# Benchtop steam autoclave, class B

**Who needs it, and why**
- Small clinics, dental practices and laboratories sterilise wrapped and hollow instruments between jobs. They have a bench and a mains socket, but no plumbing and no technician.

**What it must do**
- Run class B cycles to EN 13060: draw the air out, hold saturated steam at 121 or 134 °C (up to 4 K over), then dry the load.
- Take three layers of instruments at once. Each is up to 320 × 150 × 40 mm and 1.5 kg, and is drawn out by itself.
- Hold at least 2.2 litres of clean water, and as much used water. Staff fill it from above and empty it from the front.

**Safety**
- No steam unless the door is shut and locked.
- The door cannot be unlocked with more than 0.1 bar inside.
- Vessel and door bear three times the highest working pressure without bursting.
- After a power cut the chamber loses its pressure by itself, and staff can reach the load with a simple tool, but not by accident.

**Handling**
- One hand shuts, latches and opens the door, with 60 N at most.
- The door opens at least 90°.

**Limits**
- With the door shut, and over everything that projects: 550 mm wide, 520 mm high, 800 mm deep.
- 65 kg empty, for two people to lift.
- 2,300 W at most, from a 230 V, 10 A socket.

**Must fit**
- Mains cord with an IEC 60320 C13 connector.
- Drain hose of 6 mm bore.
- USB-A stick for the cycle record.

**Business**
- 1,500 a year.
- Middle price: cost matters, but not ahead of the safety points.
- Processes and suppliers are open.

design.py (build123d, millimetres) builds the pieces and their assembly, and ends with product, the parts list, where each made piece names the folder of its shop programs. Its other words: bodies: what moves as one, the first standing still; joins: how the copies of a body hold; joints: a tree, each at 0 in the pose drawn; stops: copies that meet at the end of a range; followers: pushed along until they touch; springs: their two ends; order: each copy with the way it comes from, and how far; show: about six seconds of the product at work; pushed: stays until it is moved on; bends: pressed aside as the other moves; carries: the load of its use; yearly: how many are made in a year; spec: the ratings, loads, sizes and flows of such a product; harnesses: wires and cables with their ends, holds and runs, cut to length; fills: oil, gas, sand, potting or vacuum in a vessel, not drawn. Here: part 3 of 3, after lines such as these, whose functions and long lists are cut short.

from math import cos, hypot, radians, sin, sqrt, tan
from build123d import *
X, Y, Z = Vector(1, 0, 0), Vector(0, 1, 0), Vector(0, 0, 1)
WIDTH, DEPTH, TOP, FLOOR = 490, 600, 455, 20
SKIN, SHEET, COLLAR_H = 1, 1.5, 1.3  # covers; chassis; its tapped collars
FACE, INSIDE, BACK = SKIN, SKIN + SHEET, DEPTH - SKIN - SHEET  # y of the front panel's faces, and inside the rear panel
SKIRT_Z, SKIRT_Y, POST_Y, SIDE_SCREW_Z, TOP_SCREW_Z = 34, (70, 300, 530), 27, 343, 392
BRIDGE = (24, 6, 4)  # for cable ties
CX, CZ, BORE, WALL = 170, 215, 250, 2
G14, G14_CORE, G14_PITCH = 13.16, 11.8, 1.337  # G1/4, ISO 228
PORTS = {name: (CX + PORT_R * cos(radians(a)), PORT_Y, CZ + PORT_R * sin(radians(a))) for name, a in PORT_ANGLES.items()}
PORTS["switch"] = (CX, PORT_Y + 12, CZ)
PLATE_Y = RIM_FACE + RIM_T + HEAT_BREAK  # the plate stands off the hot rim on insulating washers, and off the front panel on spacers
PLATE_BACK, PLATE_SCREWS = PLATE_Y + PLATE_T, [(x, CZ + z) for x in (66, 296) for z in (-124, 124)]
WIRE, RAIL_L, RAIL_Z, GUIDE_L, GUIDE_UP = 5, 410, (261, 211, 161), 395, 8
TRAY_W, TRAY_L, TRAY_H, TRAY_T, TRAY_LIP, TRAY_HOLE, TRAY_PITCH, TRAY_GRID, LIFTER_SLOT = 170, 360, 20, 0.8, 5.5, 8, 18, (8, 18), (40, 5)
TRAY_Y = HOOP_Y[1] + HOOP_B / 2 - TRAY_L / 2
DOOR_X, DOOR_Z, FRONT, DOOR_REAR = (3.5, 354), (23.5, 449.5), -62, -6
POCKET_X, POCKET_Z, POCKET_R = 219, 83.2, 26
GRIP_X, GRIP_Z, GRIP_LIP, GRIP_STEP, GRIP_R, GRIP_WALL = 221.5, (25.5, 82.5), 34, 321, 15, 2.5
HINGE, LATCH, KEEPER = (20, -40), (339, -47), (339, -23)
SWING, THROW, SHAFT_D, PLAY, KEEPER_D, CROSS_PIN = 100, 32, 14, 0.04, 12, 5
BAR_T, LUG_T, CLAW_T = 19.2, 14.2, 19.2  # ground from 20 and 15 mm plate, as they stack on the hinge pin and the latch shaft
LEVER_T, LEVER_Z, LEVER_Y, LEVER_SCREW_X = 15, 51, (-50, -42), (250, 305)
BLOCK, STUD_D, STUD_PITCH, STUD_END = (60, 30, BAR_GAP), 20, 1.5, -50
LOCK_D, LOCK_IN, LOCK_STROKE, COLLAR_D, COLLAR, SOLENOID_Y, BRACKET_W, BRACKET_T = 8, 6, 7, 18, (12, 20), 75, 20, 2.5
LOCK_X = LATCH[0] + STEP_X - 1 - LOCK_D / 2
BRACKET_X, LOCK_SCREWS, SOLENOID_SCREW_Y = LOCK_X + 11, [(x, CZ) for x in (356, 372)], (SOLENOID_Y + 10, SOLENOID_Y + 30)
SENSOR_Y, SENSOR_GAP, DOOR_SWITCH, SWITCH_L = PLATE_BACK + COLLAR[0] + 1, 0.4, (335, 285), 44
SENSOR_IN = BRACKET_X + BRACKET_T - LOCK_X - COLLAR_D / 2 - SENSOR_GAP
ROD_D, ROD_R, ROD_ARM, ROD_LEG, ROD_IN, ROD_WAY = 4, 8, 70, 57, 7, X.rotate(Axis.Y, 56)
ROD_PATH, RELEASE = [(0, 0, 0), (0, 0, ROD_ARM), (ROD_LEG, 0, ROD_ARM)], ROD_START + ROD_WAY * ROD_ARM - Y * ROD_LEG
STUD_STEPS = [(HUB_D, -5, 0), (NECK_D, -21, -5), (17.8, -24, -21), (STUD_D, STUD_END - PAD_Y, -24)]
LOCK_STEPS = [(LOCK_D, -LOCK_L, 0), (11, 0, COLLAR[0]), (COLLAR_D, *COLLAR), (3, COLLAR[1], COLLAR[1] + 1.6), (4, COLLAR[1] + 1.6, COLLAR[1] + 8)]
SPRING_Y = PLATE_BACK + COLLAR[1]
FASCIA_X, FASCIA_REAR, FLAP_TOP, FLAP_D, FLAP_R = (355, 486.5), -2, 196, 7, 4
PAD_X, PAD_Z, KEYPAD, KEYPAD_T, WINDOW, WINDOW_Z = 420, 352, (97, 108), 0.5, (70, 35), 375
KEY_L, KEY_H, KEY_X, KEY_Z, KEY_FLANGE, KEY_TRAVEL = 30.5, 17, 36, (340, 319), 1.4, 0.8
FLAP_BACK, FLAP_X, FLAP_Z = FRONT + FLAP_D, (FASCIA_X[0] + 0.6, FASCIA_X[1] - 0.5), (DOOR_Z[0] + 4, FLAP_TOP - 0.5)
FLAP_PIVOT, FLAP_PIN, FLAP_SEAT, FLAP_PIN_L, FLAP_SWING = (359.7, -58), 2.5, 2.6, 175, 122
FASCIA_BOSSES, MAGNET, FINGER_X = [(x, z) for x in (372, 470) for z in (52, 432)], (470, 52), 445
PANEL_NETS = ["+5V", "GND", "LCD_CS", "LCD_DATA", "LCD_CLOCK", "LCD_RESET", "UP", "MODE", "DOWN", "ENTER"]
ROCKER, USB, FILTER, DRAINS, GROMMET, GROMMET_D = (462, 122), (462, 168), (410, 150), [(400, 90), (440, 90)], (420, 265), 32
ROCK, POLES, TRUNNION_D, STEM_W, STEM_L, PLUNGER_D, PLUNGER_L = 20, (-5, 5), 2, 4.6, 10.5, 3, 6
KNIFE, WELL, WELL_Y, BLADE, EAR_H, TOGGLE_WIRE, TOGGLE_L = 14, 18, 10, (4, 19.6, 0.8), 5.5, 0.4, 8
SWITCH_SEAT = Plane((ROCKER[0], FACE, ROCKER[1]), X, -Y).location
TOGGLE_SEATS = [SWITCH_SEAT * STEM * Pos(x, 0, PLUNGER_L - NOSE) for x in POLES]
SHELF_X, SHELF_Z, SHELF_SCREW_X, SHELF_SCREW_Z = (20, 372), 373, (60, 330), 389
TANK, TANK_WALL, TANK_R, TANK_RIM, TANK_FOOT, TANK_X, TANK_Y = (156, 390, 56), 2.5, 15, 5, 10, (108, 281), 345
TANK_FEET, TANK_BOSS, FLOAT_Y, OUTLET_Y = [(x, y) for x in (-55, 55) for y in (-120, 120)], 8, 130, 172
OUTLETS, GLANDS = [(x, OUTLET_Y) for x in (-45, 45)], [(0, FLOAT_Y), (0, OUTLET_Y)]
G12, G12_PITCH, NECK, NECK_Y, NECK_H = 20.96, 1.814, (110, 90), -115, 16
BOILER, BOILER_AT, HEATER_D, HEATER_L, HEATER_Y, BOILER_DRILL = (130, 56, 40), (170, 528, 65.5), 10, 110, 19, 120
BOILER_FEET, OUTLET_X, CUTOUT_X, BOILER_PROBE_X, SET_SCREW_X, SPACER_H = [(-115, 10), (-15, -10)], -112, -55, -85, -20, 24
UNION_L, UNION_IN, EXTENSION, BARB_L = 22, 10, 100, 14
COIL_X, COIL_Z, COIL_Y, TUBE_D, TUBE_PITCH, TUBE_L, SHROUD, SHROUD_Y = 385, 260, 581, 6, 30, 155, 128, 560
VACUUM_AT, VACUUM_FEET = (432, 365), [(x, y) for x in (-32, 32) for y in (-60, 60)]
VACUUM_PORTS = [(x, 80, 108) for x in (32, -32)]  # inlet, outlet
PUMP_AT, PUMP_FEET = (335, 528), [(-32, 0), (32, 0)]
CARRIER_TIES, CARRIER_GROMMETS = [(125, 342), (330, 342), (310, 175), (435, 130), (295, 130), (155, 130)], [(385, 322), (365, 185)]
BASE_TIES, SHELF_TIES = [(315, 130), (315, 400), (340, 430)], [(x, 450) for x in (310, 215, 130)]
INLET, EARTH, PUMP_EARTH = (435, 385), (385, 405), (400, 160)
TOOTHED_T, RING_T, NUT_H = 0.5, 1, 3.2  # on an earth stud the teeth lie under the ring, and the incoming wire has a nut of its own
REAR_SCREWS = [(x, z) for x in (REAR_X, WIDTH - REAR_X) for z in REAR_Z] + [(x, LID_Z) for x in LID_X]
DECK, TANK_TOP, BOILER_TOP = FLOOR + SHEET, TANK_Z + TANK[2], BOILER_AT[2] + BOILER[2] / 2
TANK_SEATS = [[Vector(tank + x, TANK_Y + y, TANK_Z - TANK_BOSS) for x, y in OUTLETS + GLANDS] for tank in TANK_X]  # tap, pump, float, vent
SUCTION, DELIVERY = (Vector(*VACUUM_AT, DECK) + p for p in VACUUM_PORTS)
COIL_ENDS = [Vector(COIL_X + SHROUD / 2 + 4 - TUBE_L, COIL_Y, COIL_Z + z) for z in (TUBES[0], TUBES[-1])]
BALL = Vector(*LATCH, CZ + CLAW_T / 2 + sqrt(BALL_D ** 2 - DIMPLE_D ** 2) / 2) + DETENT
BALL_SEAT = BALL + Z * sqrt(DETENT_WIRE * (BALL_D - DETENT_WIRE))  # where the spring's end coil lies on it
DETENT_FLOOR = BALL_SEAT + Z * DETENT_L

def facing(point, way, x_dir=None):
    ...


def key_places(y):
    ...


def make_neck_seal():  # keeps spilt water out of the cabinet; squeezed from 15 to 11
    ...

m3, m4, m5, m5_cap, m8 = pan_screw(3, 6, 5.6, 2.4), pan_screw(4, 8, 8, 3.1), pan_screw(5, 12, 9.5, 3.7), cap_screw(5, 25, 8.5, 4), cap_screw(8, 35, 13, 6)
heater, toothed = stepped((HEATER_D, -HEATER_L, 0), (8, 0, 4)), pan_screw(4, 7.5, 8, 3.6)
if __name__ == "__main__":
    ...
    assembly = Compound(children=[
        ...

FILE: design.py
        Pos(TANK_X[1], TANK_Y + NECK_Y, TOP - SKIN) * make_neck_seal(),  # Neck seal-1
        *[facing((x, y, z), out) * m4 for x, out in ((0, -X), (WIDTH, X)) for y, z in [(y, SKIRT_Z) for y in SKIRT_Y] + [(POST_Y, SIDE_SCREW_Z), (POST_Y, TOP_SCREW_Z)]],  # Cover screw
        *[facing((x, DEPTH, z), Y) * toothed for x, z in REAR_SCREWS],  # Bonding screw
    ])


# ---- The product
WHITE, IVORY, STAINLESS, ZINC = "#dcdcde paint", "#dededc plastic", "stainless steel", "zinc steel"


def made(material, finish, *names, **more):
    return {name: {"folder": name.lower().replace(" ", "_"), "material": material, "finish": finish, **more} for name in names}


def standard(size, *names, **more):
    return {name: {"bought": size, **more} for name in names}


def unit(name, what, material, finish, grams, *threads, **more):
    return {name: {"bought": what, "material": material, "finish": finish, "grams": grams, **({"threads": list(threads)} if threads else {}), **more}}


def thread(male, d, pitch, start, end):
    start, end = ([0, 0, p] if isinstance(p, (int, float)) else list(p) for p in (start, end))
    return {"male": male, "d": d, "pitch": pitch, "from": start, "to": end}


def copies(name, last, first=1):
    return [f"{name}-{i}" for i in range(first, last + 1)]


def put(names, way=None, travel=30, **more):
    return {"put": [names] if isinstance(names, str) else names, **({"from": list(way), "travel": travel} if way else {}), **more}


def group(name, *steps):
    return {"group": name, "steps": list(steps)}


G14_MALE, G12_MALE, M4_STUD = thread(True, G14, G14_PITCH, 0, -9), thread(True, G12, G12_PITCH, 0, -10), thread(True, 4, 0.7, 0, -6)
TANK_THREADS = [thread(False, d, pitch, (x, y, TANK_WALL), (x, y, -TANK_BOSS)) for d, pitch, points in ((G14, G14_PITCH, OUTLETS), (G12, G12_PITCH, GLANDS)) for x, y in points]
PUMP_THREADS = [[thread(False, 4, 0.7, (x, y, 0), (x, y, 8)) for x, y in feet] for feet in (VACUUM_FEET, PUMP_FEET)]
KEYS = ["up", "mode", "down", "enter"]
BALL_PLUNGER = "ball plunger M8 x 16, 15 N, with locking patch; its compression spring: wire 0.7, free length 12, 6 N/mm"
POWER_SWITCH = "two-pole rocker switch 22 x 30, 250 V 16 A, 6 N; each pole's compression spring: wire 0.4, free length 11, 1.4 N/mm"

pieces = {
    **made("steel DC01", WHITE, "Front panel", "Rear panel", "Left panel", "Right panel", "Top cover", "Base"),
    **made("structural steel S355", "#c4c4c6 paint", "Liner"),
    **made("galvanised steel DX51D", ZINC, "Shelf", "Carrier", "Cradle", "Shroud", "Lock bracket"),
    **made("structural steel S355", ZINC, "Front plate", "Beam bar", "Hinge lug", "Keeper lug", "Lever"),
    **made("structural steel S355", ZINC, "Beam block", threads=[thread(False, STUD_D, STUD_PITCH, (0, -15, 0), (0, 15, 0))]),
    **made("wear steel 450 HB", "nickel", "Claw"),
    **made("stainless steel 304", STAINLESS, "Rim", "Shell", "Dished end", "Port boss", "Drain tube", "Rack hoop", "Rack rail", "Rack guide", "Back stop", "Tray",
           "Door plate", "Door pad", "Steam pipe", "Vent pipe", "Generator block", "Flap pin", "Lock spring"),
    **made("stainless steel 304", STAINLESS, "Door boss", threads=[thread(True, STUD_D, STUD_PITCH, *STUD_STEPS[-1][1:])]),
    **made("stainless steel 420", STAINLESS, "Hinge pin", "Latch shaft"),  # hardened and tempered to a yield of at least 700 MPa
    **made("stainless steel 303", STAINLESS, "Lock pin",
           threads=[thread(True, 4, 0.7, *LOCK_STEPS[-1][1:]), thread(False, ROD_D, 0.7, *[(COLLAR_D / 2 - deep, 0, sum(COLLAR) / 2) for deep in (0, ROD_IN + 1.5)])]),
    **made("stainless steel 304", STAINLESS, "Release rod", threads=[thread(True, ROD_D, 0.7, 0, ROD_IN + 2)]),
    **made("felt", "#d8cfa8 felt", "Door felt"),
    **made("bronze CuSn12", "bronze", "Bush"),
    **made("copper", "copper", "Hairpin"),
    **made("aluminium 1050-H14", "aluminium", "Fins"),
    **made("ABS", IVORY, "Door cover", "Grip", "Flap"),
    **made("ABS V0", IVORY, "Fascia"),
    **made("ABS", "#7d7d7d plastic", "Key"),
    **made("PC", "#6e6e6c plastic", "Keypad"),
    **made("PP", "#e8e8e4 plastic", "Filler top", "Closed top", "Tank lid"),
    **made("PP", "#e8e8e4 plastic", "Tank", threads=TANK_THREADS),
    **made("silicone", "#2038a8 rubber", "Gasket"),
    **made("rubber EPDM", "black rubber", "Foot"),
    **made("FR4", "green", "Control board", "Panel board"),
    **standard("ISO7045 M4x8", "Cover screw", finish=WHITE),
    **standard("ISO7045 M4x8", "Cradle screw", "Liner screw", "Lock screw", "Shelf screw", "Carrier screw"),
    **standard("ISO7045 M3x6", "Solenoid screw", "Board screw", "Inlet screw"),
    **standard("ISO7045 M3x30", "Heel screw"), **standard("TAPPING 4.2x32", "Fan screw"),
    **standard("ISO7045 M5x12", "Foot screw"), **standard("ISO7045 M5x10", "Fascia screw"), **standard("ISO7089 M5", "Foot washer"),
    **standard("ISO4762 M5x25", "Rim screw"), **standard("ISO4762 M5x35", "Generator screw"), **standard("ISO4762 M8x35", "Lug bolt"),
    **standard("ISO7089 M8", "Lug washer"), **standard("DIN6799 10", "Hinge clip"),
    **standard("ISO4026 M4x12", "Heater set screw"), **standard("ISO4026 M6x20", "Boss set screw"),
    **standard("TAPPING 4.2x13", "Door screw"), **standard("TAPPING 4.2x9.5", "Shroud screw"), **standard("TAPPING 3.9x9.5", "Tank screw"),
    **standard("TAPPING 3.5x16", "Grip screw"), **standard("TAPPING 3x8", "Panel screw"),
    **standard("STANDOFF M3x10", "Stand-off"), **standard("STUD M4x16", "Earth stud"), **standard("ISO4032 M4", "Earth nut"),
    **standard("ISO4035 M12x1", "Bulkhead nut"), **standard("ISO4035 M8x1", "Sensor nut"), **standard("ISO4035 M16x1.5", "Socket nut"),
    **standard("INSERT M5x8", "Insert"), **standard("MAGNET 6x3", "Magnet"),
    **{name: {"bought": "pan screw M4 x 8 with captive toothed washer, DIN 6900", "material": "steel", "finish": ZINC, "grams": 1.5, "threads": [thread(True, 4, 0.7, 0, -7.5)]}
       for name in ("Front screw", "Rear screw", "Pump screw", "Bonding screw")},  # the teeth lock them, and earth the panels through the paint
    **unit("Plate screw", "pan screw M4 x 25 with captive toothed washer, DIN 6900", "steel", ZINC, 3, thread(True, 4, 0.7, 0, -25)),
    **unit("Plate spacer", "spacer 10 x 4.3 x 15", "stainless steel 304", STAINLESS, 7.5),
    **unit("Insulating washer", "insulating washer 12 x 5.3 x 3, epoxy glass G11, to 180 C", "G10", "#c8c890 plastic", 0.5),
    **unit("Hollow dowel", "ground hollow dowel 10 x 8.4 x 20", "steel", "steel", 3.6),
    **unit("Stop pin", "hardened dowel pin ISO 8734 6 m6 x 30", "bearing steel 100Cr6", "steel", 7),
    **unit("Keeper pin", "hardened dowel pin ISO 8734 12 m6 x 55, stainless", "stainless steel 420", STAINLESS, 48),
    **unit("Claw shim", "shim ring DIN 988 14 x 20 x 0.5", "stainless steel 304", STAINLESS, 0.6),
    **unit("Neck seal", "soft EPDM sealing foam strip 8 x 15, self-adhesive", "foam", "black foam", 5),
    **unit("Toothed washer", "toothed lock washer DIN 6798 M4", "spring steel", ZINC, 0.1),
    **unit("Cross pin", "spring pin ISO 8752 5 x 20", "spring steel", "blackened steel", 2),
    **unit("Detent", BALL_PLUNGER, "stainless steel 303", STAINLESS, 4.7, thread(True, 8, 1.25, 0, 16)),
    **unit("Detent ball", BALL_PLUNGER, "stainless steel 420", STAINLESS, 0.4),
    **unit("Detent spring", BALL_PLUNGER, "stainless spring steel 301", STAINLESS, 0.3),
    **unit("Strainer", "clip-on mesh strainer 12 x 22 for 6 mm tube", "stainless steel 304", STAINLESS, 4, flexible=True),
    **unit("Heating band", "clamp-on band heater 254 x 300, 230 V 800 W, with Pt1000 sensor, 180 C thermal cut-out and sealed leads", "stainless steel 304", STAINLESS, 1200),
    **unit("Blanket", "foil-faced insulating blanket of glass-fibre felt, 17 mm", "felt", "aluminium", 500),
    **unit("Generator jacket", "insulating jacket of glass-fibre felt, 8 mm", "felt", "#d8cfa8 felt", 40),
    **unit("Generator spacer", "spacer 12 x 5.3 x 24", "stainless steel 304", STAINLESS, 17),
    **unit("Cartridge heater", "cartridge heater 10 x 110, 230 V 500 W, with sealed leads, to 280 C", "stainless steel 304", STAINLESS, 45),
    **unit("Cut-out", "thermal cut-out thermostat 260 C, 250 V 10 A, M4 stud, potted leads", "steatite", "white ceramic", 10, M4_STUD),
    **unit("Generator probe", "Pt1000 temperature sensor, M4", "stainless steel 304", STAINLESS, 6, M4_STUD),
    **unit("Chamber probe", "Pt1000 temperature sensor 4 x 46, G1/4 with face seal", "stainless steel 316", STAINLESS, 35, G14_MALE),
    **unit("Pressure sensor", "steam pressure sensor -1 to 3 bar, 5 V, G1/4 with face seal", "stainless steel 316", STAINLESS, 70, G14_MALE),
    **unit("Safety valve", "safety relief valve 2.6 bar, G1/4 with face seal", "brass", "brass", 90, G14_MALE),
    **unit("Extension", "pipe extension G1/4 x 100 with face seal", "stainless steel 304", STAINLESS, 150, G14_MALE, thread(False, G14, G14_PITCH, EXTENSION - 11, EXTENSION)),
    **unit("Pressure switch", "steam pressure switch, opens above 0.05 bar, 24 V 1 A, G1/4 with face seal", "stainless steel 316", STAINLESS, 60, G14_MALE),
    **unit("Valve", "steam solenoid valve, normally open, G1/4 with face seal, 24 V 3 W", "stainless steel 304", "dark grey plastic", 190, G14_MALE),
    **unit("Feed valve", "steam solenoid valve, normally closed, G1/4 with face seal, 24 V 3 W", "stainless steel 304", "dark grey plastic", 190, G14_MALE),
    **unit("Changeover valve", "3/2 steam solenoid valve, G1/4 with face seal, 24 V 3 W; at rest its two 6 mm barbs are joined", "stainless steel 304", "dark grey plastic", 200, G14_MALE),
    **unit("Tee", "run tee G1/4 with face seal to two 6 mm barbs", "stainless steel 304", STAINLESS, 70, G14_MALE),
    **unit("Hose nipple", "hose nipple G1/4 with seal, 6 mm barb", "PP", "white plastic", 3, G14_MALE),
    **unit("Waste check valve", "check valve G1/4 with seal, 6 mm barb", "stainless steel 304", STAINLESS, 40, G14_MALE),
    **unit("Hose tail", "solder-on hose tail, 6 mm tube to 6 mm barb", "copper", "copper", 4),
    **unit("Pipe gland", "bored-through compression fitting G1/2 with seal, for 12 mm tube", "PP", "white plastic", 9, G12_MALE),
    **unit("Check valve", "check valve G1/4 with face seal", "stainless steel 304", STAINLESS, 45, G14_MALE, thread(False, G14, G14_PITCH, 16, 26)),
    **unit("Union", "compression union G1/4 with face seal to 6 mm tube", "stainless steel 316", STAINLESS, 30, G14_MALE),
    **unit("Vacuum pump", "diaphragm vacuum pump 230 V 120 W, on rubber mounts", "aluminium", "aluminium", 3200, *PUMP_THREADS[0],
           *[thread(False, G14, G14_PITCH, p, Vector(p) - Y * 11) for p in VACUUM_PORTS]),
    **unit("Water pump", "solenoid piston water pump 230 V 48 W, double insulated, with sealed leads, on rubber mounts", "PA6-GF30", "#b02020 plastic", 450, *PUMP_THREADS[1]),
    **unit("Fan", "fan 120 x 25, 24 V 2 W", "PBT-GF30", "black plastic", 140),

    **unit("Return bend", "copper return bend 6 x 30 with solder sockets", "copper", "copper", 20),
    **unit("Low float switch", "float level switch G1/2 with seal, 40 mm stem", "PP", "white plastic", 15, G12_MALE),
    **unit("High float switch", "float level switch G1/2 with seal, 56 mm stem", "PP", "white plastic", 17, G12_MALE),
    **unit("Solenoid", "pull solenoid 24 V 8 W, coned plunger, 7 mm stroke, 1.2 N at full stroke when warm", "steel", ZINC, 110,
           *[thread(False, 3, 0.5, (11, 0, y - SOLENOID_Y), (6, 0, y - SOLENOID_Y)) for y in SOLENOID_SCREW_Y]),
    **unit("Solenoid plunger", "pull solenoid 24 V 8 W, coned plunger, 7 mm stroke, 1.2 N at full stroke when warm", "stainless steel 430", STAINLESS, 12, thread(False, 4, 0.7, 0, 10)),
    **unit("Lock sensor", "inductive proximity sensor M8, 1.5 mm, 24 V PNP 200 mA, to 120 C", "stainless steel 303", STAINLESS, 10, thread(True, 8, 1, -SENSOR_IN, 24)),
    **unit("Door switch", "plunger door switch M12, 24 V, to 120 C", "PA6-GF30", "black plastic", 22, thread(True, 12, 1, 0, -SWITCH_L)),
    **unit("Switch plunger", "plunger door switch M12, 24 V, to 120 C", "PA6-GF30", "white plastic", 1),
    **unit("Power switch", POWER_SWITCH, "PA6 V0", "black plastic", 10.5),
    **unit("Rocker", POWER_SWITCH, "PC V0", "#1f9a48 plastic", 3),
    **unit("Rocker plunger", POWER_SWITCH, "PA6 V0", "white plastic", 0.06),
    **unit("Contact blade", POWER_SWITCH, "copper", "copper", 0.7),
    **unit("Rocker spring", POWER_SWITCH, "spring steel", "steel", 0.1),
    **unit("Mains inlet", "mains inlet IEC 60320 C14 with 10 A fuse", "PA6 V0", "black plastic", 22),
    **unit("USB socket", "panel socket USB-A, M16, with leads", "PA6", "black plastic", 10, thread(True, 16, 1.5, 0, -18)),
    **unit("Drain coupling", "self-sealing quick coupling, M12 bulkhead, 6 mm barb", "acetal (POM)", "white plastic", 8, thread(True, 12, 1, 0, -12)),
    **unit("Filter socket", "bulkhead G1/8 socket with check valve, M12, 6 mm barb", "stainless steel 303", STAINLESS, 25,
           thread(True, 12, 1, 0, -12), thread(False, 9.73, 0.907, 1, 10)),
    **unit("Air filter", "air filter 0.2 micron, 50 mm, G1/8", "PP", "white plastic", 15, thread(True, 9.73, 0.907, 0, -8)),
    **unit("Grommet", "grommet 32 x 28", "rubber EPDM", "black rubber", 2),
    **unit("Display", "graphic LCD 128 x 64, blue, backlit, 5 V 0.2 W", "glass", "#0808e8 plastic", 40),
    **unit("Key switch", "tactile switch 6 mm, 1.3 mm travel, 2.5 N", "PA6", "black plastic", 0.3),
    **unit("Switch stem", "tactile switch 6 mm, 1.3 mm travel, 2.5 N", "PA6", "black plastic", 0.05),
}

bodies = {
    "frame": ["Base-1"],
    "ajar": ["Hinge pin-1", "Hinge clip-1"],  # the pin is free in lugs and bushes, and turns with the door while the claw moves it
    "door": [*copies("Beam bar", 2), "Beam block-1", *copies("Bush", 4), "Stop pin-3", "Detent-1", "Detent spring-1", "Door cover-1", "Liner-1", *copies("Liner screw", 4),
             *copies("Door screw", 6), "Door felt-1", "Door plate-1", "Door pad-1", "Door boss-1", "Boss set screw-1", "Gasket-1"],
    "handle": ["Latch shaft-1", "Claw-1", "Claw shim-1", "Lever-1", *copies("Cross pin", 2), "Grip-1", *copies("Grip screw", 2), "Heel screw-1"],
    "detent": ["Detent ball-1"], "lock": ["Lock pin-1", "Release rod-1", "Solenoid plunger-1"], "door switch": ["Switch plunger-1"],
    "flap": ["Flap-1", "Magnet-2"], "rocker": ["Rocker-1", *copies("Rocker spring", 2)], "lid": ["Tank lid-1"],
    **{f"{body} {i}": [f"{name}-{i}"] for body, name in (("blade", "Contact blade"), ("plunger", "Rocker plunger")) for i in (1, 2)},
    **{f"tray {i}": [f"Tray-{i}"] for i in (1, 2, 3)},
    **{name: [f"Key-{i}", f"Switch stem-{i}"] for i, name in enumerate(KEYS, 1)},
}

joins = [
    # TIG welds: vessel, door plate and rack; MAG on the beam; hot-plate welds on the tanks
    *[[a, b, "weld"] for a, b in (("Rim-1", "Shell-1"), ("Shell-1", "Dished end-1"), ("Drain tube-1", "Port boss-5"),
                                  ("Door pad-1", "Door plate-1"), ("Door boss-1", "Door pad-1"),
                                  ("Beam bar-1", "Beam block-1"), ("Beam bar-2", "Beam block-1"), ("Back stop-1", "Rack hoop-2"),
                                  ("Closed top-1", "Tank-1"), ("Filler top-1", "Tank-2"))],
    *[[boss, "Dished end-1", "weld"] for boss in copies("Port boss", len(PORTS))],
    *[[rail, hoop, "weld"] for rail in copies("Rack rail", 6) + copies("Rack guide", 6) for hoop in copies("Rack hoop", 2)],  # each hoop is also butt welded to itself
    *[[hoop, "Shell-1", "rests"] for hoop in copies("Rack hoop", 2)],
    *[[a, b, "press"] for a, b in (("Bush-1", "Beam bar-1"), ("Bush-2", "Beam bar-2"), ("Bush-3", "Beam bar-1"), ("Bush-4", "Beam bar-2"),
                                   ("Stop pin-1", "Hinge lug-1"), ("Stop pin-2", "Hinge lug-2"), ("Stop pin-3", "Beam bar-1"),
                                   ("Keeper pin-1", "Keeper lug-1"), ("Keeper pin-1", "Keeper lug-2"), ("Cross pin-1", "Claw-1"), ("Cross pin-2", "Lever-1"),
                                   ("Gasket-1", "Door plate-1"),
                                   ("Earth stud-1", "Rear panel-1"), ("Earth stud-2", "Carrier-1"))],
    *[[tube, "Fins-1", "press"] for tube in copies("Hairpin", 2)],  # they slide in and are then expanded
    *[[insert, "Fascia-1", "press"] for insert in copies("Insert", 4)],  # melted in
    *[[dowel, "Front plate-1", "press"] for dowel in copies("Hollow dowel", 4)],
    *[[post, "Carrier-1", "press"] for post in copies("Stand-off", 6)],
    *[[tube, other, "solder"] for tube in copies("Hairpin", 2) for other in ("Return bend-1", "Shroud-1")],
    *[[f"Hose tail-{i}", f"Hairpin-{i}", "solder"] for i in (1, 2)],
    *[[part, "Panel board-1", "solder"] for part in ("Display-1", *copies("Key switch", 4))],
    *[["Steam pipe-1", union, "crimp"] for union in copies("Union", 2)],  # compression ferrules, which their nuts close
    *[[f"Vent pipe-{i}", f"Pipe gland-{i}", "crimp"] for i in (1, 2)],
    ["Heating band-1", "Shell-1", "clamp"], ["Strainer-1", "Drain tube-1", "clamp"], ["Door felt-1", "Liner-1", "glue"],
    *[[part, "Fascia-1", "glue"] for part in ("Keypad-1", "Magnet-1", "Flap pin-1")], ["Magnet-2", "Flap-1", "glue"], ["Neck seal-1", "Top cover-1", "glue"],
    *[["Lock pin-1", part, "glue"] for part in ("Solenoid plunger-1", "Release rod-1")],  # screwed in with thread locker
    ["Power switch-1", "Front panel-1", "snap"],
]

UNLOCKED = {"lock": LOCK_STROKE}
UNLATCHED = {**UNLOCKED, "handle": THROW}
AJAR = 0.7  # so far the gasket pushes the door out against the claw, and the claw draws it in; the hand swings it the rest of the way
BY_HAND = SWING - AJAR
OPEN = {**UNLATCHED, "door": BY_HAND}
TRAY_OUT, OVER_SILL = 400, 5.5
TOGGLE_PAIRS = [[f"Rocker plunger-{i}", f"Contact blade-{i}"] for i in (1, 2)]


def joint(name, kind, on, at, axis, span, **more):
    return {"name": name, "type": kind, "on": on, "moves": name, "at": list(at), "axis": list(axis), "range": span, **more}


joints = [
    joint("lock", "slide", "frame", (LOCK_X, PLATE_Y, CZ), Y, [0, LOCK_STROKE]),
    joint("ajar", "hinge", "frame", (*HINGE, CZ), -Z, [0, AJAR]),
    joint("door", "hinge", "ajar", (*HINGE, CZ), -Z, [0, BY_HAND], after=UNLATCHED, holds_by="hand"),
    joint("handle", "hinge", "door", (*LATCH, CZ), Z, [0, THROW], after=UNLOCKED, holds_by=["Detent ball-1", "Claw-1"]),
    joint("detent", "slide", "door", BALL, Z, [0, 1.2]),
    joint("door switch", "slide", "frame", (DOOR_SWITCH[0], 0, DOOR_SWITCH[1]), Y, [-4, 0]),
    joint("flap", "hinge", "frame", (*FLAP_PIVOT, FLAP_TOP), -Z, [0, FLAP_SWING], holds_by=["Magnet-1", "Magnet-2"]),
    joint("rocker", "hinge", "frame", SWITCH_SEAT.position, X, [0, ROCK], after={"flap": FLAP_SWING}, holds_by=TOGGLE_PAIRS[0]),
    *[joint(f"blade {i}", "hinge", "frame", (SWITCH_SEAT * Pos(x, 0, -KNIFE)).position, -X, [0, ROCK]) for i, x in enumerate(POLES, 1)],
    *[joint(f"plunger {i}", "slide", "rocker", seat.position, seat.z_axis.direction, [0, 1]) for i, seat in enumerate(TOGGLE_SEATS, 1)],
    joint("lid", "slide", "frame", (TANK_X[1], TANK_Y + NECK_Y, TANK_TOP + NECK_H), Z, [0, 40], loose=True),
    *[joint(f"tray {i}", "slide", "frame", (CX, TRAY_Y, z), -Y, [0, TRAY_OUT], after=OPEN, comes_out=True) for i, z in enumerate(RAIL_Z, 1)],
    *[joint(name, "slide", "frame", place.position, Y, [0, KEY_TRAVEL]) for name, place in zip(KEYS, key_places(FRONT))],
]

order = [
    put("Base-1"), put(copies("Foot", 4), -Z), put(copies("Foot washer", 4), -Z), put(copies("Foot screw", 4), -Z),
    put("Front panel-1", -Y, 50), put(copies("Front screw", 4), -Y),
    group("frame plate", put("Front plate-1"), put(copies("Hollow dowel", 4), -Y), put(copies("Plate spacer", 4) + copies("Insulating washer", 8), -Y)),
    put("@frame plate", Y, 50), put(copies("Plate screw", 4), -Y),
    group("vessel", put("Dished end-1"), put(copies("Port boss", len(PORTS)), Y, 40), put("Drain tube-1", -Y, 80), put("Shell-1", -Y, 60), put("Rim-1", -Y),
          put("Strainer-1", path=[[0, -20, 0], [0, 0, 10], [0, -400, 0]])),
    put("@vessel", -Y, 500), put(copies("Rim screw", 8), Y, 600),
    put("Heating band-1", Y, 570), put("Cradle-1", path=[[0, 100, 0], [0, 0, 30], [0, 140, 0]]), put(copies("Cradle screw", 2), path=[[0, 0, 30], [0, 230, 0]]),
    put("Blanket-1", in_place="wound"),  # cut from a mat, wrapped round and taped
    put(["Extension-1", "Pressure sensor-1", "Pressure switch-1", "Chamber probe-1", "Valve-1", "Valve-2", "Union-1"], Y, 70), put("Safety valve-1", Y),
    group("generator", put("Generator block-1"), put(copies("Cartridge heater", 2), X, 120), put(copies("Heater set screw", 2), Z), put("Check valve-1", X), put("Feed valve-1", X),
          put("Generator jacket-1", -X, 140), put(["Union-2", "Cut-out-1", "Generator probe-1"], Z), put("Steam pipe-1", Z), put(copies("Generator spacer", 2), -Z)),
    put("@generator", path=[[0, 15, 0], [0, 0, 30], [0, 110, 0]]), put(copies("Generator screw", 2), -Z, 40),
    group("used tank", put("Tank-1"), put("Closed top-1", Z), put("High float switch-1", -Z, 70)),
    group("clean tank", put("Tank-2"), put("Filler top-1", Z), put("Low float switch-1", -Z, 60)),
    group("tanks", put("Shelf-1"), put("@used tank", Z, 40), put("@clean tank", Z, 40), put(copies("Tank screw", 8), -Z),
          put([*copies("Hose nipple", 3), "Waste check valve-1", *copies("Pipe gland", 2)], -Z), put(copies("Vent pipe", 2), -Z, 90)),
    put("@tanks", Y, 600), put(copies("Shelf screw", 2), -Y),
    group("rack", put(copies("Rack hoop", 2)), put(copies("Rack rail", 6) + copies("Rack guide", 6), -Y, 400), put("Back stop-1", Y)),
    put("@rack", path=[[0, -20, 0], [0, 0, OVER_SILL], [0, -430, 0]]), put(copies("Tray", 3), -Y, 400),
    group("beam", put("Beam block-1"), put("Beam bar-1", -Z), put("Beam bar-2", Z), put("Bush-1", -Z), put("Bush-2", Z),
          put("Bush-3", Z, BAR_T), put("Bush-4", -Z, BAR_T)),
    group("plate", put("Door plate-1"), put("Door pad-1", -Y), put("Door boss-1", -Y), put("Gasket-1", Y)),
    group("grip", put("Lever-1"), put("Grip-1", -Y), put(copies("Grip screw", 2), Y), put("Heel screw-1", -Z, 35)),
    group("keeper", put("Keeper pin-1"), put("Keeper lug-1", -Z), put("Keeper lug-2", Z)),
    group("door", put("@beam"), put("Stop pin-3", -Z, 35), put("Claw shim-1", X), put("Claw-1", X, 50), put("Latch shaft-1", Z, 200), put("Cross pin-1", X), put("@grip", -Z, 40), put("Cross pin-2", Y),
          put(["Detent-1", "Detent ball-1", "Detent spring-1"], Z), put("Hinge lug-1", -Z), put("Hinge lug-2", Z), put("Stop pin-1", -Z, 35), put("Stop pin-2", Z, 35),
          put("Hinge pin-1", Z, 100), put("Hinge clip-1", -X), put("Liner-1", Y, 40), put(copies("Liner screw", 4), Y), put("Door felt-1", Y, 40), put("@plate", Y, 50), put("@keeper", X, 40),
          put("Boss set screw-1", path=[[25, 0, 0], [0, -40, 0]]), put("Door cover-1", -Y, 70), put(copies("Door screw", 6), Y)),
    # The plate is turned on its stud to set the gasket once door and keeper hang; its set screw and the cover follow then
    put("@door", -Y, 80), put(copies("Lug washer", 4), Y, 6), put(copies("Lug bolt", 4), Y, 40),
    group("lock", put(["Solenoid-1", "Solenoid plunger-1"]), put("Lock spring-1", -Y), put("Lock pin-1", -Y), put("Release rod-1", ROD_WAY),
          put("Lock bracket-1", X), put(copies("Solenoid screw", 2), X)),
    put("@lock", Y, 60), put(copies("Lock screw", 2), Y), put("Lock sensor-1", X), put("Sensor nut-1", X), put(["Door switch-1", "Switch plunger-1"], Y, 60),
    put(["Power switch-1", "Rocker-1", *copies("Rocker plunger", 2), *copies("Rocker spring", 2), *copies("Contact blade", 2)], -Y),
    put([*copies("Drain coupling", 2), "Filter socket-1", "USB socket-1", "Grommet-1"], -Y),
    put([*copies("Bulkhead nut", 3), "Socket nut-1"], Y), put("Air filter-1", -Y),
    group("electrics", put("Carrier-1"), put([*copies("Stand-off", 6), "Earth stud-2"], -X), put(["Toothed washer-2", *copies("Grommet", 3, 2)], X), put("Earth nut-2", X),
          put("Control board-1", X), put(copies("Board screw", 6), X)),
    put("@electrics", path=[[0, 0, 0.5], [100, 0, 0], [0, 0, 30], [60, 0, 0]]),
    put(copies("Carrier screw", 2), Z), put(copies("Carrier screw", 4, 3), X),
    group("fascia", put("Fascia-1"), put(copies("Insert", 4), Y), put("Magnet-1", -Y), put("Keypad-1", -Y), put(copies("Key", 4), Y, 70),
          group("panel", put("Panel board-1"), put("Display-1", -Y), *[put([f"Key switch-{i}", f"Switch stem-{i}"], -Y) for i in (1, 2, 3, 4)]),
          put("@panel", Y, 70), put(copies("Panel screw", 5), Y),
          group("flap", put("Flap-1"), put("Magnet-2", Y)), put("@flap", -Y), put("Flap pin-1", -Z, 180)),
    put("@fascia", -Y, 50), put(copies("Fascia screw", 4), path=[[0, 52, 0], [130, 0, 0]]),
    group("vacuum", put("Vacuum pump-1"), put(["Changeover valve-1", "Tee-1"], Y)),
    *[put(pump, path=[[0, 0, 30], [0, 330, 0]]) for pump in ("@vacuum", "Water pump-1")], put(copies("Pump screw", 6), -Z),
    group("condenser", put("Shroud-1"), put("Fins-1", Y), put(copies("Hairpin", 2), X, 160), put(["Return bend-1", *copies("Hose tail", 2)], -X),
          put("Fan-1", -Y), put(copies("Fan screw", 4), -Y, 35)),
    group("back", put("Rear panel-1"), put("Earth stud-1", Y), put("Toothed washer-1", -Y), put("Earth nut-1", -Y), put("Earth nut-3", -Y),
          put("@condenser", -Y), put(copies("Shroud screw", 4), Y), put("Mains inlet-1", Y), put(copies("Inlet screw", 2), Y)),
    put("@back", Y, 110), put(copies("Rear screw", 4) + copies("Shelf screw", 4, 3), Y),
    put("Left panel-1", -X), put("Right panel-1", X), group("top", put("Top cover-1"), put("Neck seal-1", -Z)), put("@top", Z, 90),
    put(copies("Cover screw", 5), -X), put(copies("Cover screw", 10, 6), X), put(copies("Bonding screw", 6), Y), put("Tank lid-1", Z),
]


# ---- Wires and hoses
def end(on, by, at, out, row=None, **more):
    return {"on": on, "by": by, "at": list(Vector(at)), "out": list(out), **({"row": list(row)} if row else {}), **more}


def plugs(*refs, **more):
    return {ref: {"board": "Control board-1", "ref": ref, **more} for ref in refs}


def fork(at, along):
    return {"at": list(at), "along": list(along)}


def carrier_tie(i):
    return {"tie": "Carrier-1", **fork((SHELF_X[1] + SHEET + BRIDGE[2] + 4, *CARRIER_TIES[i]), Y)}


def shelf_tie(i):
    return {"tie": "Shelf-1", **fork((*SHELF_TIES[i], SHELF_Z - BRIDGE[2] - 4), X)}


def base_tie(i, above):
    return {"tie": "Base-1", **fork((*BASE_TIES[i], DECK + BRIDGE[2] + above), Y)}


def signals(plug, *pins):
    """AWG24 from the plug's pins, in turn: net, far end, colour, amps."""
    return [[net, f"{plug}.{i}", to, f"AWG24 {colour}", amps] for i, (net, to, colour, amps) in enumerate(pins, 1)]


def hose(a, b):  # each end is pushed over its barb and held by an ear clamp
    return {"kind": "braided silicone hose", "d": 9, "from": a, "to": b}


def line(name, a, b, *run):
    return {"name": name, "after": "@back", "ends": {"a": a, "b": b}, "runs": [["a", *run, "b"]], "cables": [hose("a", "b")]}


def port(name, x, y):
    return Vector(PORTS[name]) + (x, y, 0)


def barb(copy, seat, out, stands):
    """The tip of a hose barb that stands so far off a seat."""
    return end(copy, "fitting", Vector(seat) + out * (stands + BARB_L), out)


BOILER_END, BAND_BOX, BOND = Vector(BOILER_AT), Vector(CX + 152, 320, CZ), (SHELF_X[1] + SHEET + TOOTHED_T, *PUMP_EARTH)
LOW_WAY, MAINS_WAY = ([SHELF_X[1], y, z] for y, z in CARRIER_GROMMETS)

harnesses = [
    {"name": "Mains", "after": "@back",
     "ends": {**plugs("J1"), "inlet": end("Mains inlet-1", "spade 4.8", (INLET[0], BACK + SHEET - 22, INLET[1]), -Y, X, pitch=8),
              "switch": end("Power switch-1", "spade 6.3", (ROCKER[0], FACE + 22, ROCKER[1]), Y, X,
                            pins={str(i): [ROCKER[0] + x, FACE + 22, ROCKER[1] + z] for i, (x, z) in enumerate(((-5, -6), (5, -6), (-5, 6), (5, 6)), 1)}),
              "earth": end("Earth stud-1", "ring M4", (EARTH[0], BACK - TOOTHED_T, EARTH[1]), -Z, -Y), "bond": end("Earth stud-2", "ring M4", BOND, Y, X),
              "link": end("Earth stud-1", "ring M4", (EARTH[0], BACK - TOOTHED_T - RING_T - NUT_H, EARTH[1]), -X, -Y)},
     "holds": {"a": fork((410, 520, 340), -Z), "b": fork((395, 480, 190), -Z), "t1": carrier_tie(3), "t2": carrier_tie(4), "t3": carrier_tie(5)},
     "runs": [["inlet", 80, "a"], ["earth", 105, "a"], ["link", 125, "a"], {"via": ["a", 165, "b", 85, "t1", 145, "t2", 145, "t3", 160, [420, 95, 125], "switch"], "cover": "sleeve"},
              ["b", 85, "bond"], ["switch", 200, "J1"]],
     "wires": [["L_IN", "inlet.1", "switch.1", "AWG16 brown", 8.7], ["N_IN", "inlet.3", "switch.2", "AWG16 blue", 8.7],
               ["L", "switch.3", "J1.1", "AWG16 brown", 8.7], ["N", "switch.4", "J1.2", "AWG16 blue", 8.7],
               ["PE", "inlet.2", "earth.1", "AWG16 green-yellow"], ["PE", "link.1", "bond.1", "AWG16 green-yellow"]]},
    {"name": "Heaters and pumps", "after": "@back",
     "ends": {**plugs("J2", "J3", "J4", "J5", keyed="a label on each plug"), "earth": end("Earth stud-2", "ring M4", BOND, Z, X),
              "vacuum": end("Vacuum pump-1", "spade 4.8", (VACUUM_AT[0], VACUUM_AT[1] - 30, DECK + 98), Z, Y, pitch=10),
              "pump": end("Water pump-1", "lead", (*PUMP_AT, BOILER_AT[2] + 22), Z, X), "band": end("Heating band-1", "lead", BAND_BOX - Z * 10, X, Y),
              "cutout": end("Cut-out-1", "lead", (BOILER_AT[0] + CUTOUT_X, BOILER_AT[1], BOILER_TOP + 16), Z, Y),
              **{f"heater{i}": end(f"Cartridge heater-{i}", "lead", BOILER_END + (4, s * HEATER_Y, 0), X, Z) for i, s in ((1, -1), (2, 1))}},
     "holds": {"t1": carrier_tie(2), "a": fork((402, 350, 185), Y), "b": fork((348, 365, 185), -X), "t2": base_tie(2, 4), "c": fork((250, 490, 105), -X)},
     "runs": [["J2", 145, "t1"], ["J3", 110, "t1"], ["J4", 85, "t1"], ["J5", 70, "t1"], ["t1", 50, "a"], ["a", 70, "vacuum"], ["a", 70, "earth"], ["a", 60, MAINS_WAY, "b"],
              ["b", 70, "band"], {"via": ["b", 195, "t2", 150, "c"], "cover": "sleeve"}, ["t2", 145, "pump"], ["c", 95, "heater1"], ["c", 125, "heater2"], ["c", 165, "cutout"]],
     "wires": [*[wire for plug, name, amps in (("J2", "vacuum", 0.6), ("J3", "pump", 0.3), ("J4", "band", 3.5))
                 for wire in ([f"L_{name.upper()}", f"{plug}.1", f"{name}.1", "0.75 mm2 brown silicone", amps], ["N", f"{plug}.2", f"{name}.2", "0.75 mm2 blue silicone", amps])],
               ["L_STEAM", "J5.1", "cutout.1", "0.75 mm2 brown PTFE", 4.4],
               *[wire for name in ("heater1", "heater2")
                 for wire in (["L_HEATER", "cutout.2", f"{name}.1", "0.5 mm2 brown PTFE", 2.2], ["N", "J5.2", f"{name}.2", "0.5 mm2 blue PTFE", 2.2])],
               *[["PE", "earth.1", f"{name}.3", "0.75 mm2 green-yellow PTFE"] for name in ("vacuum", "band", "heater1")]]},
    {"name": "Sensors and valves", "after": "@back",
     "ends": {**plugs("J6", "J7", "J8"), "air": end("Valve-1", "lead", port("air", 50, 17), X, Y), "drain": end("Valve-2", "lead", port("drain", 50, 17), X, Y),
              "change": end("Changeover valve-1", "spade 6.3", SUCTION + (0, 17, 50), Z, Y, pitch=9), "switch": end("Pressure switch-1", "lead", port("switch", 0, 36), Y, X),
              "water": end("Feed valve-1", "lead", BOILER_END + (43, 0, 50), Z, X), "fan": end("Fan-1", "lead", (COIL_X - 40, SHROUD_Y - 12, COIL_Z + 60), Z, X),
              "chamber": end("Chamber probe-1", "lead", port("probe", 0, 24), Y, X), "pressure": end("Pressure sensor-1", "lead", port("pressure", 0, 48), Y, X),
              "steam": end("Generator probe-1", "lead", (BOILER_AT[0] + BOILER_PROBE_X, BOILER_AT[1], BOILER_TOP + 16), Z, X),
              "band": end("Heating band-1", "lead", BAND_BOX + Z * 12, X, Y),
              **{name: end(f"{level} float switch-1", "JST XH 2", seats[2] - Z * 6, -Z, X) for seats, name, level in zip(TANK_SEATS, ("used", "clean"), ("High", "Low"))}},
     "holds": {"t1": carrier_tie(1), "a": fork((348, 387, 322), -X), "t2": shelf_tie(0), "t3": shelf_tie(1), "t4": shelf_tie(2), "b": fork((208, 535, 215), -Z), "c": fork((120, 555, 215), -Z)},
     "runs": [["J6", 70, "t1"], ["J7", 100, "t1"], ["J8", 125, "t1"], {"via": ["t1", 110, [395, 378, 326], LOW_WAY, "a", 100, "t2", 100, "t3", 90, "t4", 220, "c"], "cover": "spiral"},
              ["t1", 260, [440, 420, 300], "change"], ["a", 135, "band"], ["t2", 140, "fan"], ["t2", 145, "air"], ["t2", 50, "clean"], {"via": ["t3", 205, "b"], "cover": "spiral"},
              ["b", 70, "chamber"], ["b", 110, "drain"], ["b", 105, "water"], {"via": ["b", 55, "switch"], "cover": "sleeve"}, ["t4", 45, "used"], ["c", 65, "pressure"], ["c", 130, "steam"]],
     "wires": [*signals("J6", *[pin for name in ("air", "drain", "water", "fan", "change")
                                for pin in (("LOCKED" if name == "drain" else "+24V", f"{name}.1", "red PTFE", 0.13), (f"{name.upper()}_COIL", f"{name}.2", "black PTFE", 0.13))],
                        ("+24V", "switch.1", "red PTFE", 0.34), ("NO_PRESSURE", "switch.2", "violet PTFE", 0.34)),
               *signals("J7", *[pin for name in ("chamber", "steam", "band") for pin in ((f"T_{name.upper()}", f"{name}.1", "white PTFE", 0.01), ("GND", f"{name}.2", "grey PTFE", 0.01))],
                        ("+5V", "pressure.1", "orange PTFE", 0.01), ("PRESSURE", "pressure.2", "white PTFE", 0.01), ("GND", "pressure.3", "grey PTFE", 0.01)),
               *signals("J8", ("CLEAN_LOW", "clean.1", "violet", 0.01), ("GND", "clean.2", "grey", 0.01), ("USED_FULL", "used.1", "violet", 0.01), ("GND", "used.2", "grey", 0.01))]},
    {"name": "Panel and lock", "after": "@electrics",
     "ends": {**plugs("J9", "J10", "J12"), "panel": {"board": "Panel board-1", "ref": "J1"}, "usb": end("USB socket-1", "lead", (USB[0], FACE + 18, USB[1]), Y, X),
              "solenoid": end("Solenoid-1", "lead", (LOCK_X, SOLENOID_Y + 20, CZ + 13), Z, X),
              "sensor": end("Lock sensor-1", "lead", (BRACKET_X + BRACKET_T + 24, SENSOR_Y, CZ), X, Z), "door": end("Door switch-1", "lead", (DOOR_SWITCH[0], PLATE_BACK + 24, DOOR_SWITCH[1]), Y, X)},
     "holds": {"t1": carrier_tie(0), "a": fork((385, 85, 305), -Z)},
     "runs": [["J9", 90, "t1"], ["J10", 60, "t1"], {"via": ["t1", 260, [GROMMET[0], 30, GROMMET[1] + 5], [GROMMET[0], -10, GROMMET[1]], "panel"], "cover": "spiral"},
              ["t1", 65, "a"], ["a", 110, "solenoid"], ["a", 125, "sensor"], ["a", 75, "door"], ["J12", 100, "t1"], {"via": ["t1", 250, [450, 70, 250], "usb"], "cover": "twisted"}],
     "wires": [*signals("J10", *[(net, f"panel.{i}", "red" if i == 1 else "grey", 0.05) for i, net in enumerate(PANEL_NETS, 1)]),
               *signals("J9", ("NO_PRESSURE", "solenoid.1", "red", 0.34), ("LOCK_COIL", "solenoid.2", "black", 0.34), ("DOOR_SHUT", "sensor.1", "brown", 0.16),
                        ("LOCKED", "sensor.2", "black", 0.15), ("GND", "sensor.3", "blue", 0.01), ("+24V", "door.1", "red", 0.16), ("DOOR_SHUT", "door.2", "violet", 0.16)),
               *signals("J12", *[(net, f"usb.{i}", colour, 0.1)
                                 for i, (net, colour) in enumerate((("+5V", "red"), ("USB_M", "white"), ("USB_P", "green"), ("GND", "black"), ("GND", "grey")), 1)])]},
    line("Feed hose", barb("Hose nipple-3", TANK_SEATS[1][1], -Z, 6), end("Water pump-1", "fitting", (PUMP_AT[0] + 55, *BOILER_AT[1:]), X), 370, [380, 520, 180], [440, 535, 100]),
    line("Pump hose", end("Water pump-1", "fitting", (PUMP_AT[0] - 55, *BOILER_AT[1:]), -X), barb("Feed valve-1", BOILER_END + X * 26, X, 34), 36),
    # The chamber blows down through condenser, changeover valve and bypass; only near room pressure does that valve turn to the pump
    line("Exhaust hose", barb("Valve-2", PORTS["drain"], Y, 34), barb("Hose tail-2", COIL_ENDS[1], -X, 2), 270, [180, 575, 200], [225, COIL_Y, 290]),
    line("Suction hose", barb("Hose tail-1", COIL_ENDS[0], -X, 2), barb("Changeover valve-1", SUCTION, Y, 34), 350, [245, 575, 180], [320, 565, 140], [430, 555, 130]),
    line("Bypass hose", barb("Changeover valve-1", SUCTION + Y * 17, -Z, 11), barb("Tee-1", DELIVERY + Y * 17, -Z, 11), 125, [VACUUM_AT[0], SUCTION.Y + 17, 65]),
    line("Waste hose", barb("Tee-1", DELIVERY, Y, 34), barb("Waste check valve-1", TANK_SEATS[0][1], -Z, 24), 410, [375, 535, 150], [280, 520, 220], [200, 550, 260], [150, 535, 275]),
    {"name": "Front hoses", "after": "@back",
     "ends": {"air": barb("Valve-1", PORTS["air"], Y, 34), "used": barb("Hose nipple-1", TANK_SEATS[0][0], -Z, 6), "clean": barb("Hose nipple-2", TANK_SEATS[1][0], -Z, 6),
              "filter": end("Filter socket-1", "fitting", (FILTER[0], FACE + 26, FILTER[1]), Y),
              **{f"tap{i}": end(f"Drain coupling-{i}", "fitting", (x, FACE + 26, z), Y) for i, (x, z) in enumerate(DRAINS, 1)}},
     "holds": {"t1": base_tie(1, 10), "t2": base_tie(0, 10)},
     "runs": [["air", 345, [275, 550, 225], [305, 490, 110], "t1"], ["clean", 405, [290, 500, 250], [310, 475, 90], "t1"], ["used", 590, [40, 495, 190], [120, 482, 70], [270, 475, 45], "t1"],
              ["t1", 275, "t2"], ["t2", 225, [345, 80, 95], [390, 80, 135], "filter"], ["t2", 185, [335, 70, 55], [375, 72, 80], "tap1"], ["t2", 240, [345, 65, 35], [410, 85, 55], "tap2"]],
     "cables": [hose("air", "filter"), hose("used", "tap1"), hose("clean", "tap2")]},
]


def act(name, moves, start, stop, grip, at, by, curve, hold="Base-1"):
    return {"act": name, "joint": moves, "from": start, "to": stop, "grip": grip, "at": list(at), "hold": hold, "by": by, "curve": curve, "source": "worked"}


FINGERS = (GRIP_X + 25, LATCH[1], GRIP_LIP + 1)
DETENT_PAIR, SEAL_PAIR, CLAW_PAIR = ["Detent ball-1", "Claw-1"], ["Gasket-1", "Rim-1"], ["Claw-1", "Keeper pin-1"]
LATCH_LOAD = ["Detent spring-1", DETENT_PAIR, CLAW_PAIR, SEAL_PAIR]
WORKING_BAR = 2.4  # 12.5 kN on the door, which bends the beam to 110 MPa and the shell at its rim to 90

spec = {
    "size": [WIDTH, 700, 471], "grams": 58500, "volts": 230, "watts": 2000, "bar": WORKING_BAR, "range_c": [5, 138],
    "hot": {"Cartridge heater-1": 280, "Cartridge heater-2": 280, "Heating band-1": 150},
    "wetted": ["Shell-1", "Dished end-1", "Rim-1", "Door plate-1", "Gasket-1", "Tray-1", "Rack hoop-1", "Steam pipe-1", "Generator block-1"], "meets": ["water", "autoclave"],
    "mates": [["Port boss-1", "G1/4"], ["Generator block-1", "G1/4"], ["Tank-2", "G1/4"], ["Tank-2", "G1/2"]],
    "flows": [{"of": "steam", "bar": WORKING_BAR, "in": list(BOILER_END - X * 20), "out": [CX, 200, CZ + 90], "bore": 3.5}],
    # The door's 12.5 kN goes on through stud, beam, pins, lugs and front plate into the rim
    "loads": [*[{"in": wall, "bar": WORKING_BAR} for wall in ("Shell-1", "Dished end-1", "Door plate-1")], {"on": "Door boss-1", "newtons": 12500, "way": [0, -1, 0]},
              {"on": "Grip-1", "newtons": 100, "way": [0, -1, 0], "at": list(FINGERS)}],
    "acts": [
        act("lift", "lid", 0, 40, "Tank lid-1", (TANK_X[1], TANK_Y + NECK_Y, TANK_TOP + NECK_H + 9), [], [[0, 0.4], [40, 0.4]]),
        act("open the service flap", "flap", 0, FLAP_SWING, "Flap-1", (FINGER_X, FLAP_BACK, FLAP_Z[0] + 1), [["Magnet-1", "Magnet-2"]], [[0, 8], [1, 2.5], [4, 0.5], [FLAP_SWING, 0.1]]),
        act("switch on", "rocker", 0, ROCK, "Rocker-1", (ROCKER[0], FACE - 7, ROCKER[1] - 8), [*copies("Rocker spring", 2), *TOGGLE_PAIRS],
            [[0, 0], [0.5, 6], [8, 4.5], [12, -0.6], [ROCK - 0.5, -1.8], [ROCK, 3]]),
        act("lid latch", "handle", 0, THROW, "Grip-1", FINGERS, LATCH_LOAD, [[0, 0], [0.2, 27], [4.5, 13], [14, 0], [22, -12], [THROW - 0.5, -2], [THROW, 6]]),
        act("door", "door", 0, BY_HAND, "Grip-1", FINGERS, ["adhesion"], [[0, 12], [1.3, 2], [BY_HAND - 2, 1], [BY_HAND, 5]]),
        act("drawer", "tray 1", 0, TRAY_OUT, "Tray-1", (CX + 60, TRAY_Y - TRAY_L / 2 + TRAY_T, RAIL_Z[0]), [["Tray-1", "Rack rail-1"], ["Tray-1", "Rack rail-2"]], [[0, 2], [10, 1.4], [TRAY_OUT, 1.4]]),
        act("shut the door", "door", BY_HAND, 0, "Door cover-1", (DOOR_X[1] - 10, FRONT, POCKET_Z + 10), [SEAL_PAIR], [[BY_HAND, 1], [3.3, 1], [0.8, 12], [0, 45]]),
        act("latch the door", "handle", THROW, 0, "Grip-1", (FINGERS[0], FRONT, LEVER_Z), LATCH_LOAD, [[THROW, 8], [28, 2], [26, 15], [20, 33], [10, 30], [4.5, 25], [0.5, 17], [0, 25]]),
        act("push the emergency release with a pick", "lock", 0, LOCK_STROKE, "Release rod-1", RELEASE, ["Lock spring-1"], [[0, 1], [LOCK_STROKE, 2]]),
        act("key press", "enter", 0, KEY_TRAVEL, "Key-4", (PAD_X + KEY_X - KEY_L / 2, FRONT - 1, KEY_Z[1]), ["rubber dome of the bought switch"], [[0, 1.5], [0.3, 2.5], [0.6, 1.5], [KEY_TRAVEL, 3]]),
        {"act": "push the drain hose on", "mate": "quick coupling plug", "grip": "Drain coupling-1", "at": [DRAINS[0][0], FACE - 16, DRAINS[0][1]], "hold": "Base-1",
         "by": ["valve spring and seal of the bought coupling"], "curve": [[0, 0], [6, 15], [12, 25]], "source": "worked"},
    ],
}

product = {
    "name": "Benchtop steam autoclave, class B, 23 L", "yearly": 1500,
    "pieces": pieces, "bodies": bodies, "joins": joins, "joints": joints, "order": order, "harnesses": harnesses, "spec": spec,
    "carries": [{"on": [tray], "newtons": 20} for tray in copies("Tray", 3)], "fills": [{"in": "Tank-2", "of": "water", "litres": 2.5}],
    "stops": [{"joint": "door", "at": BY_HAND, "between": ["Beam bar-1", "Stop pin-1"]},
              {"joint": "handle", "at": 0, "between": ["Claw-1", "Keeper pin-1"]}, {"joint": "handle", "at": THROW, "between": ["Claw-1", "Stop pin-3"]},
              {"joint": "lock", "at": 0, "between": ["Lock pin-1", "Front plate-1"]}, {"joint": "lock", "at": LOCK_STROKE, "between": ["Solenoid plunger-1", "Solenoid-1"]},
              *[{"joint": "rocker", "at": at, "between": ["Rocker-1", "Power switch-1"]} for at in (0, ROCK)],
              *[{"joint": f"tray {i}", "at": 0, "between": [f"Tray-{i}", "Back stop-1"]} for i in (1, 2, 3)]],
    "followers": [{"joint": "ajar", "between": CLAW_PAIR, "toward": 1},
                  {"joint": "detent", "between": ["Detent ball-1", "Claw-1"], "toward": -1},
                  {"joint": "door switch", "between": ["Switch plunger-1", "Liner-1"], "toward": -1},
                  *[{"joint": f"blade {i}", "between": [f"Contact blade-{i}", "Rocker-1"], "pushed": True} for i in (1, 2)],
                  *[{"joint": f"plunger {i}", "between": pair, "toward": -1} for i, pair in enumerate(TOGGLE_PAIRS, 1)]],
    "bends": [SEAL_PAIR],
    "springs": [{"copy": "Lock spring-1", "from": ["lock", [LOCK_X, SPRING_Y, CZ]], "to": ["frame", [LOCK_X, SOLENOID_Y, CZ]]},
                {"copy": "Detent spring-1", "from": ["detent", list(BALL_SEAT)], "to": ["door", list(DETENT_FLOOR)]},
                *[{"copy": f"Rocker spring-{i}", "from": [f"plunger {i}", list(seat.position)], "to": ["rocker", list((seat * Pos(0, 0, TOGGLE_L)).position)]}
                  for i, seat in enumerate(TOGGLE_SEATS, 1)]],
    "show": [{"light": True, "seconds": 0.3}, {"move": {"enter": KEY_TRAVEL, **UNLOCKED}, "seconds": 0.4}, {"move": {"enter": 0, "handle": THROW}, "seconds": 0.6},
             {"move": {"door": BY_HAND}, "seconds": 1.2}, {"move": {"tray 2": 170}, "seconds": 0.9}, {"move": {"tray 2": 0}, "seconds": 0.9}, {"move": {"door": 0}, "seconds": 1.2},
             {"move": {"handle": 0}, "seconds": 0.5}, {"move": {"lock": 0}, "seconds": 0.3}],
}
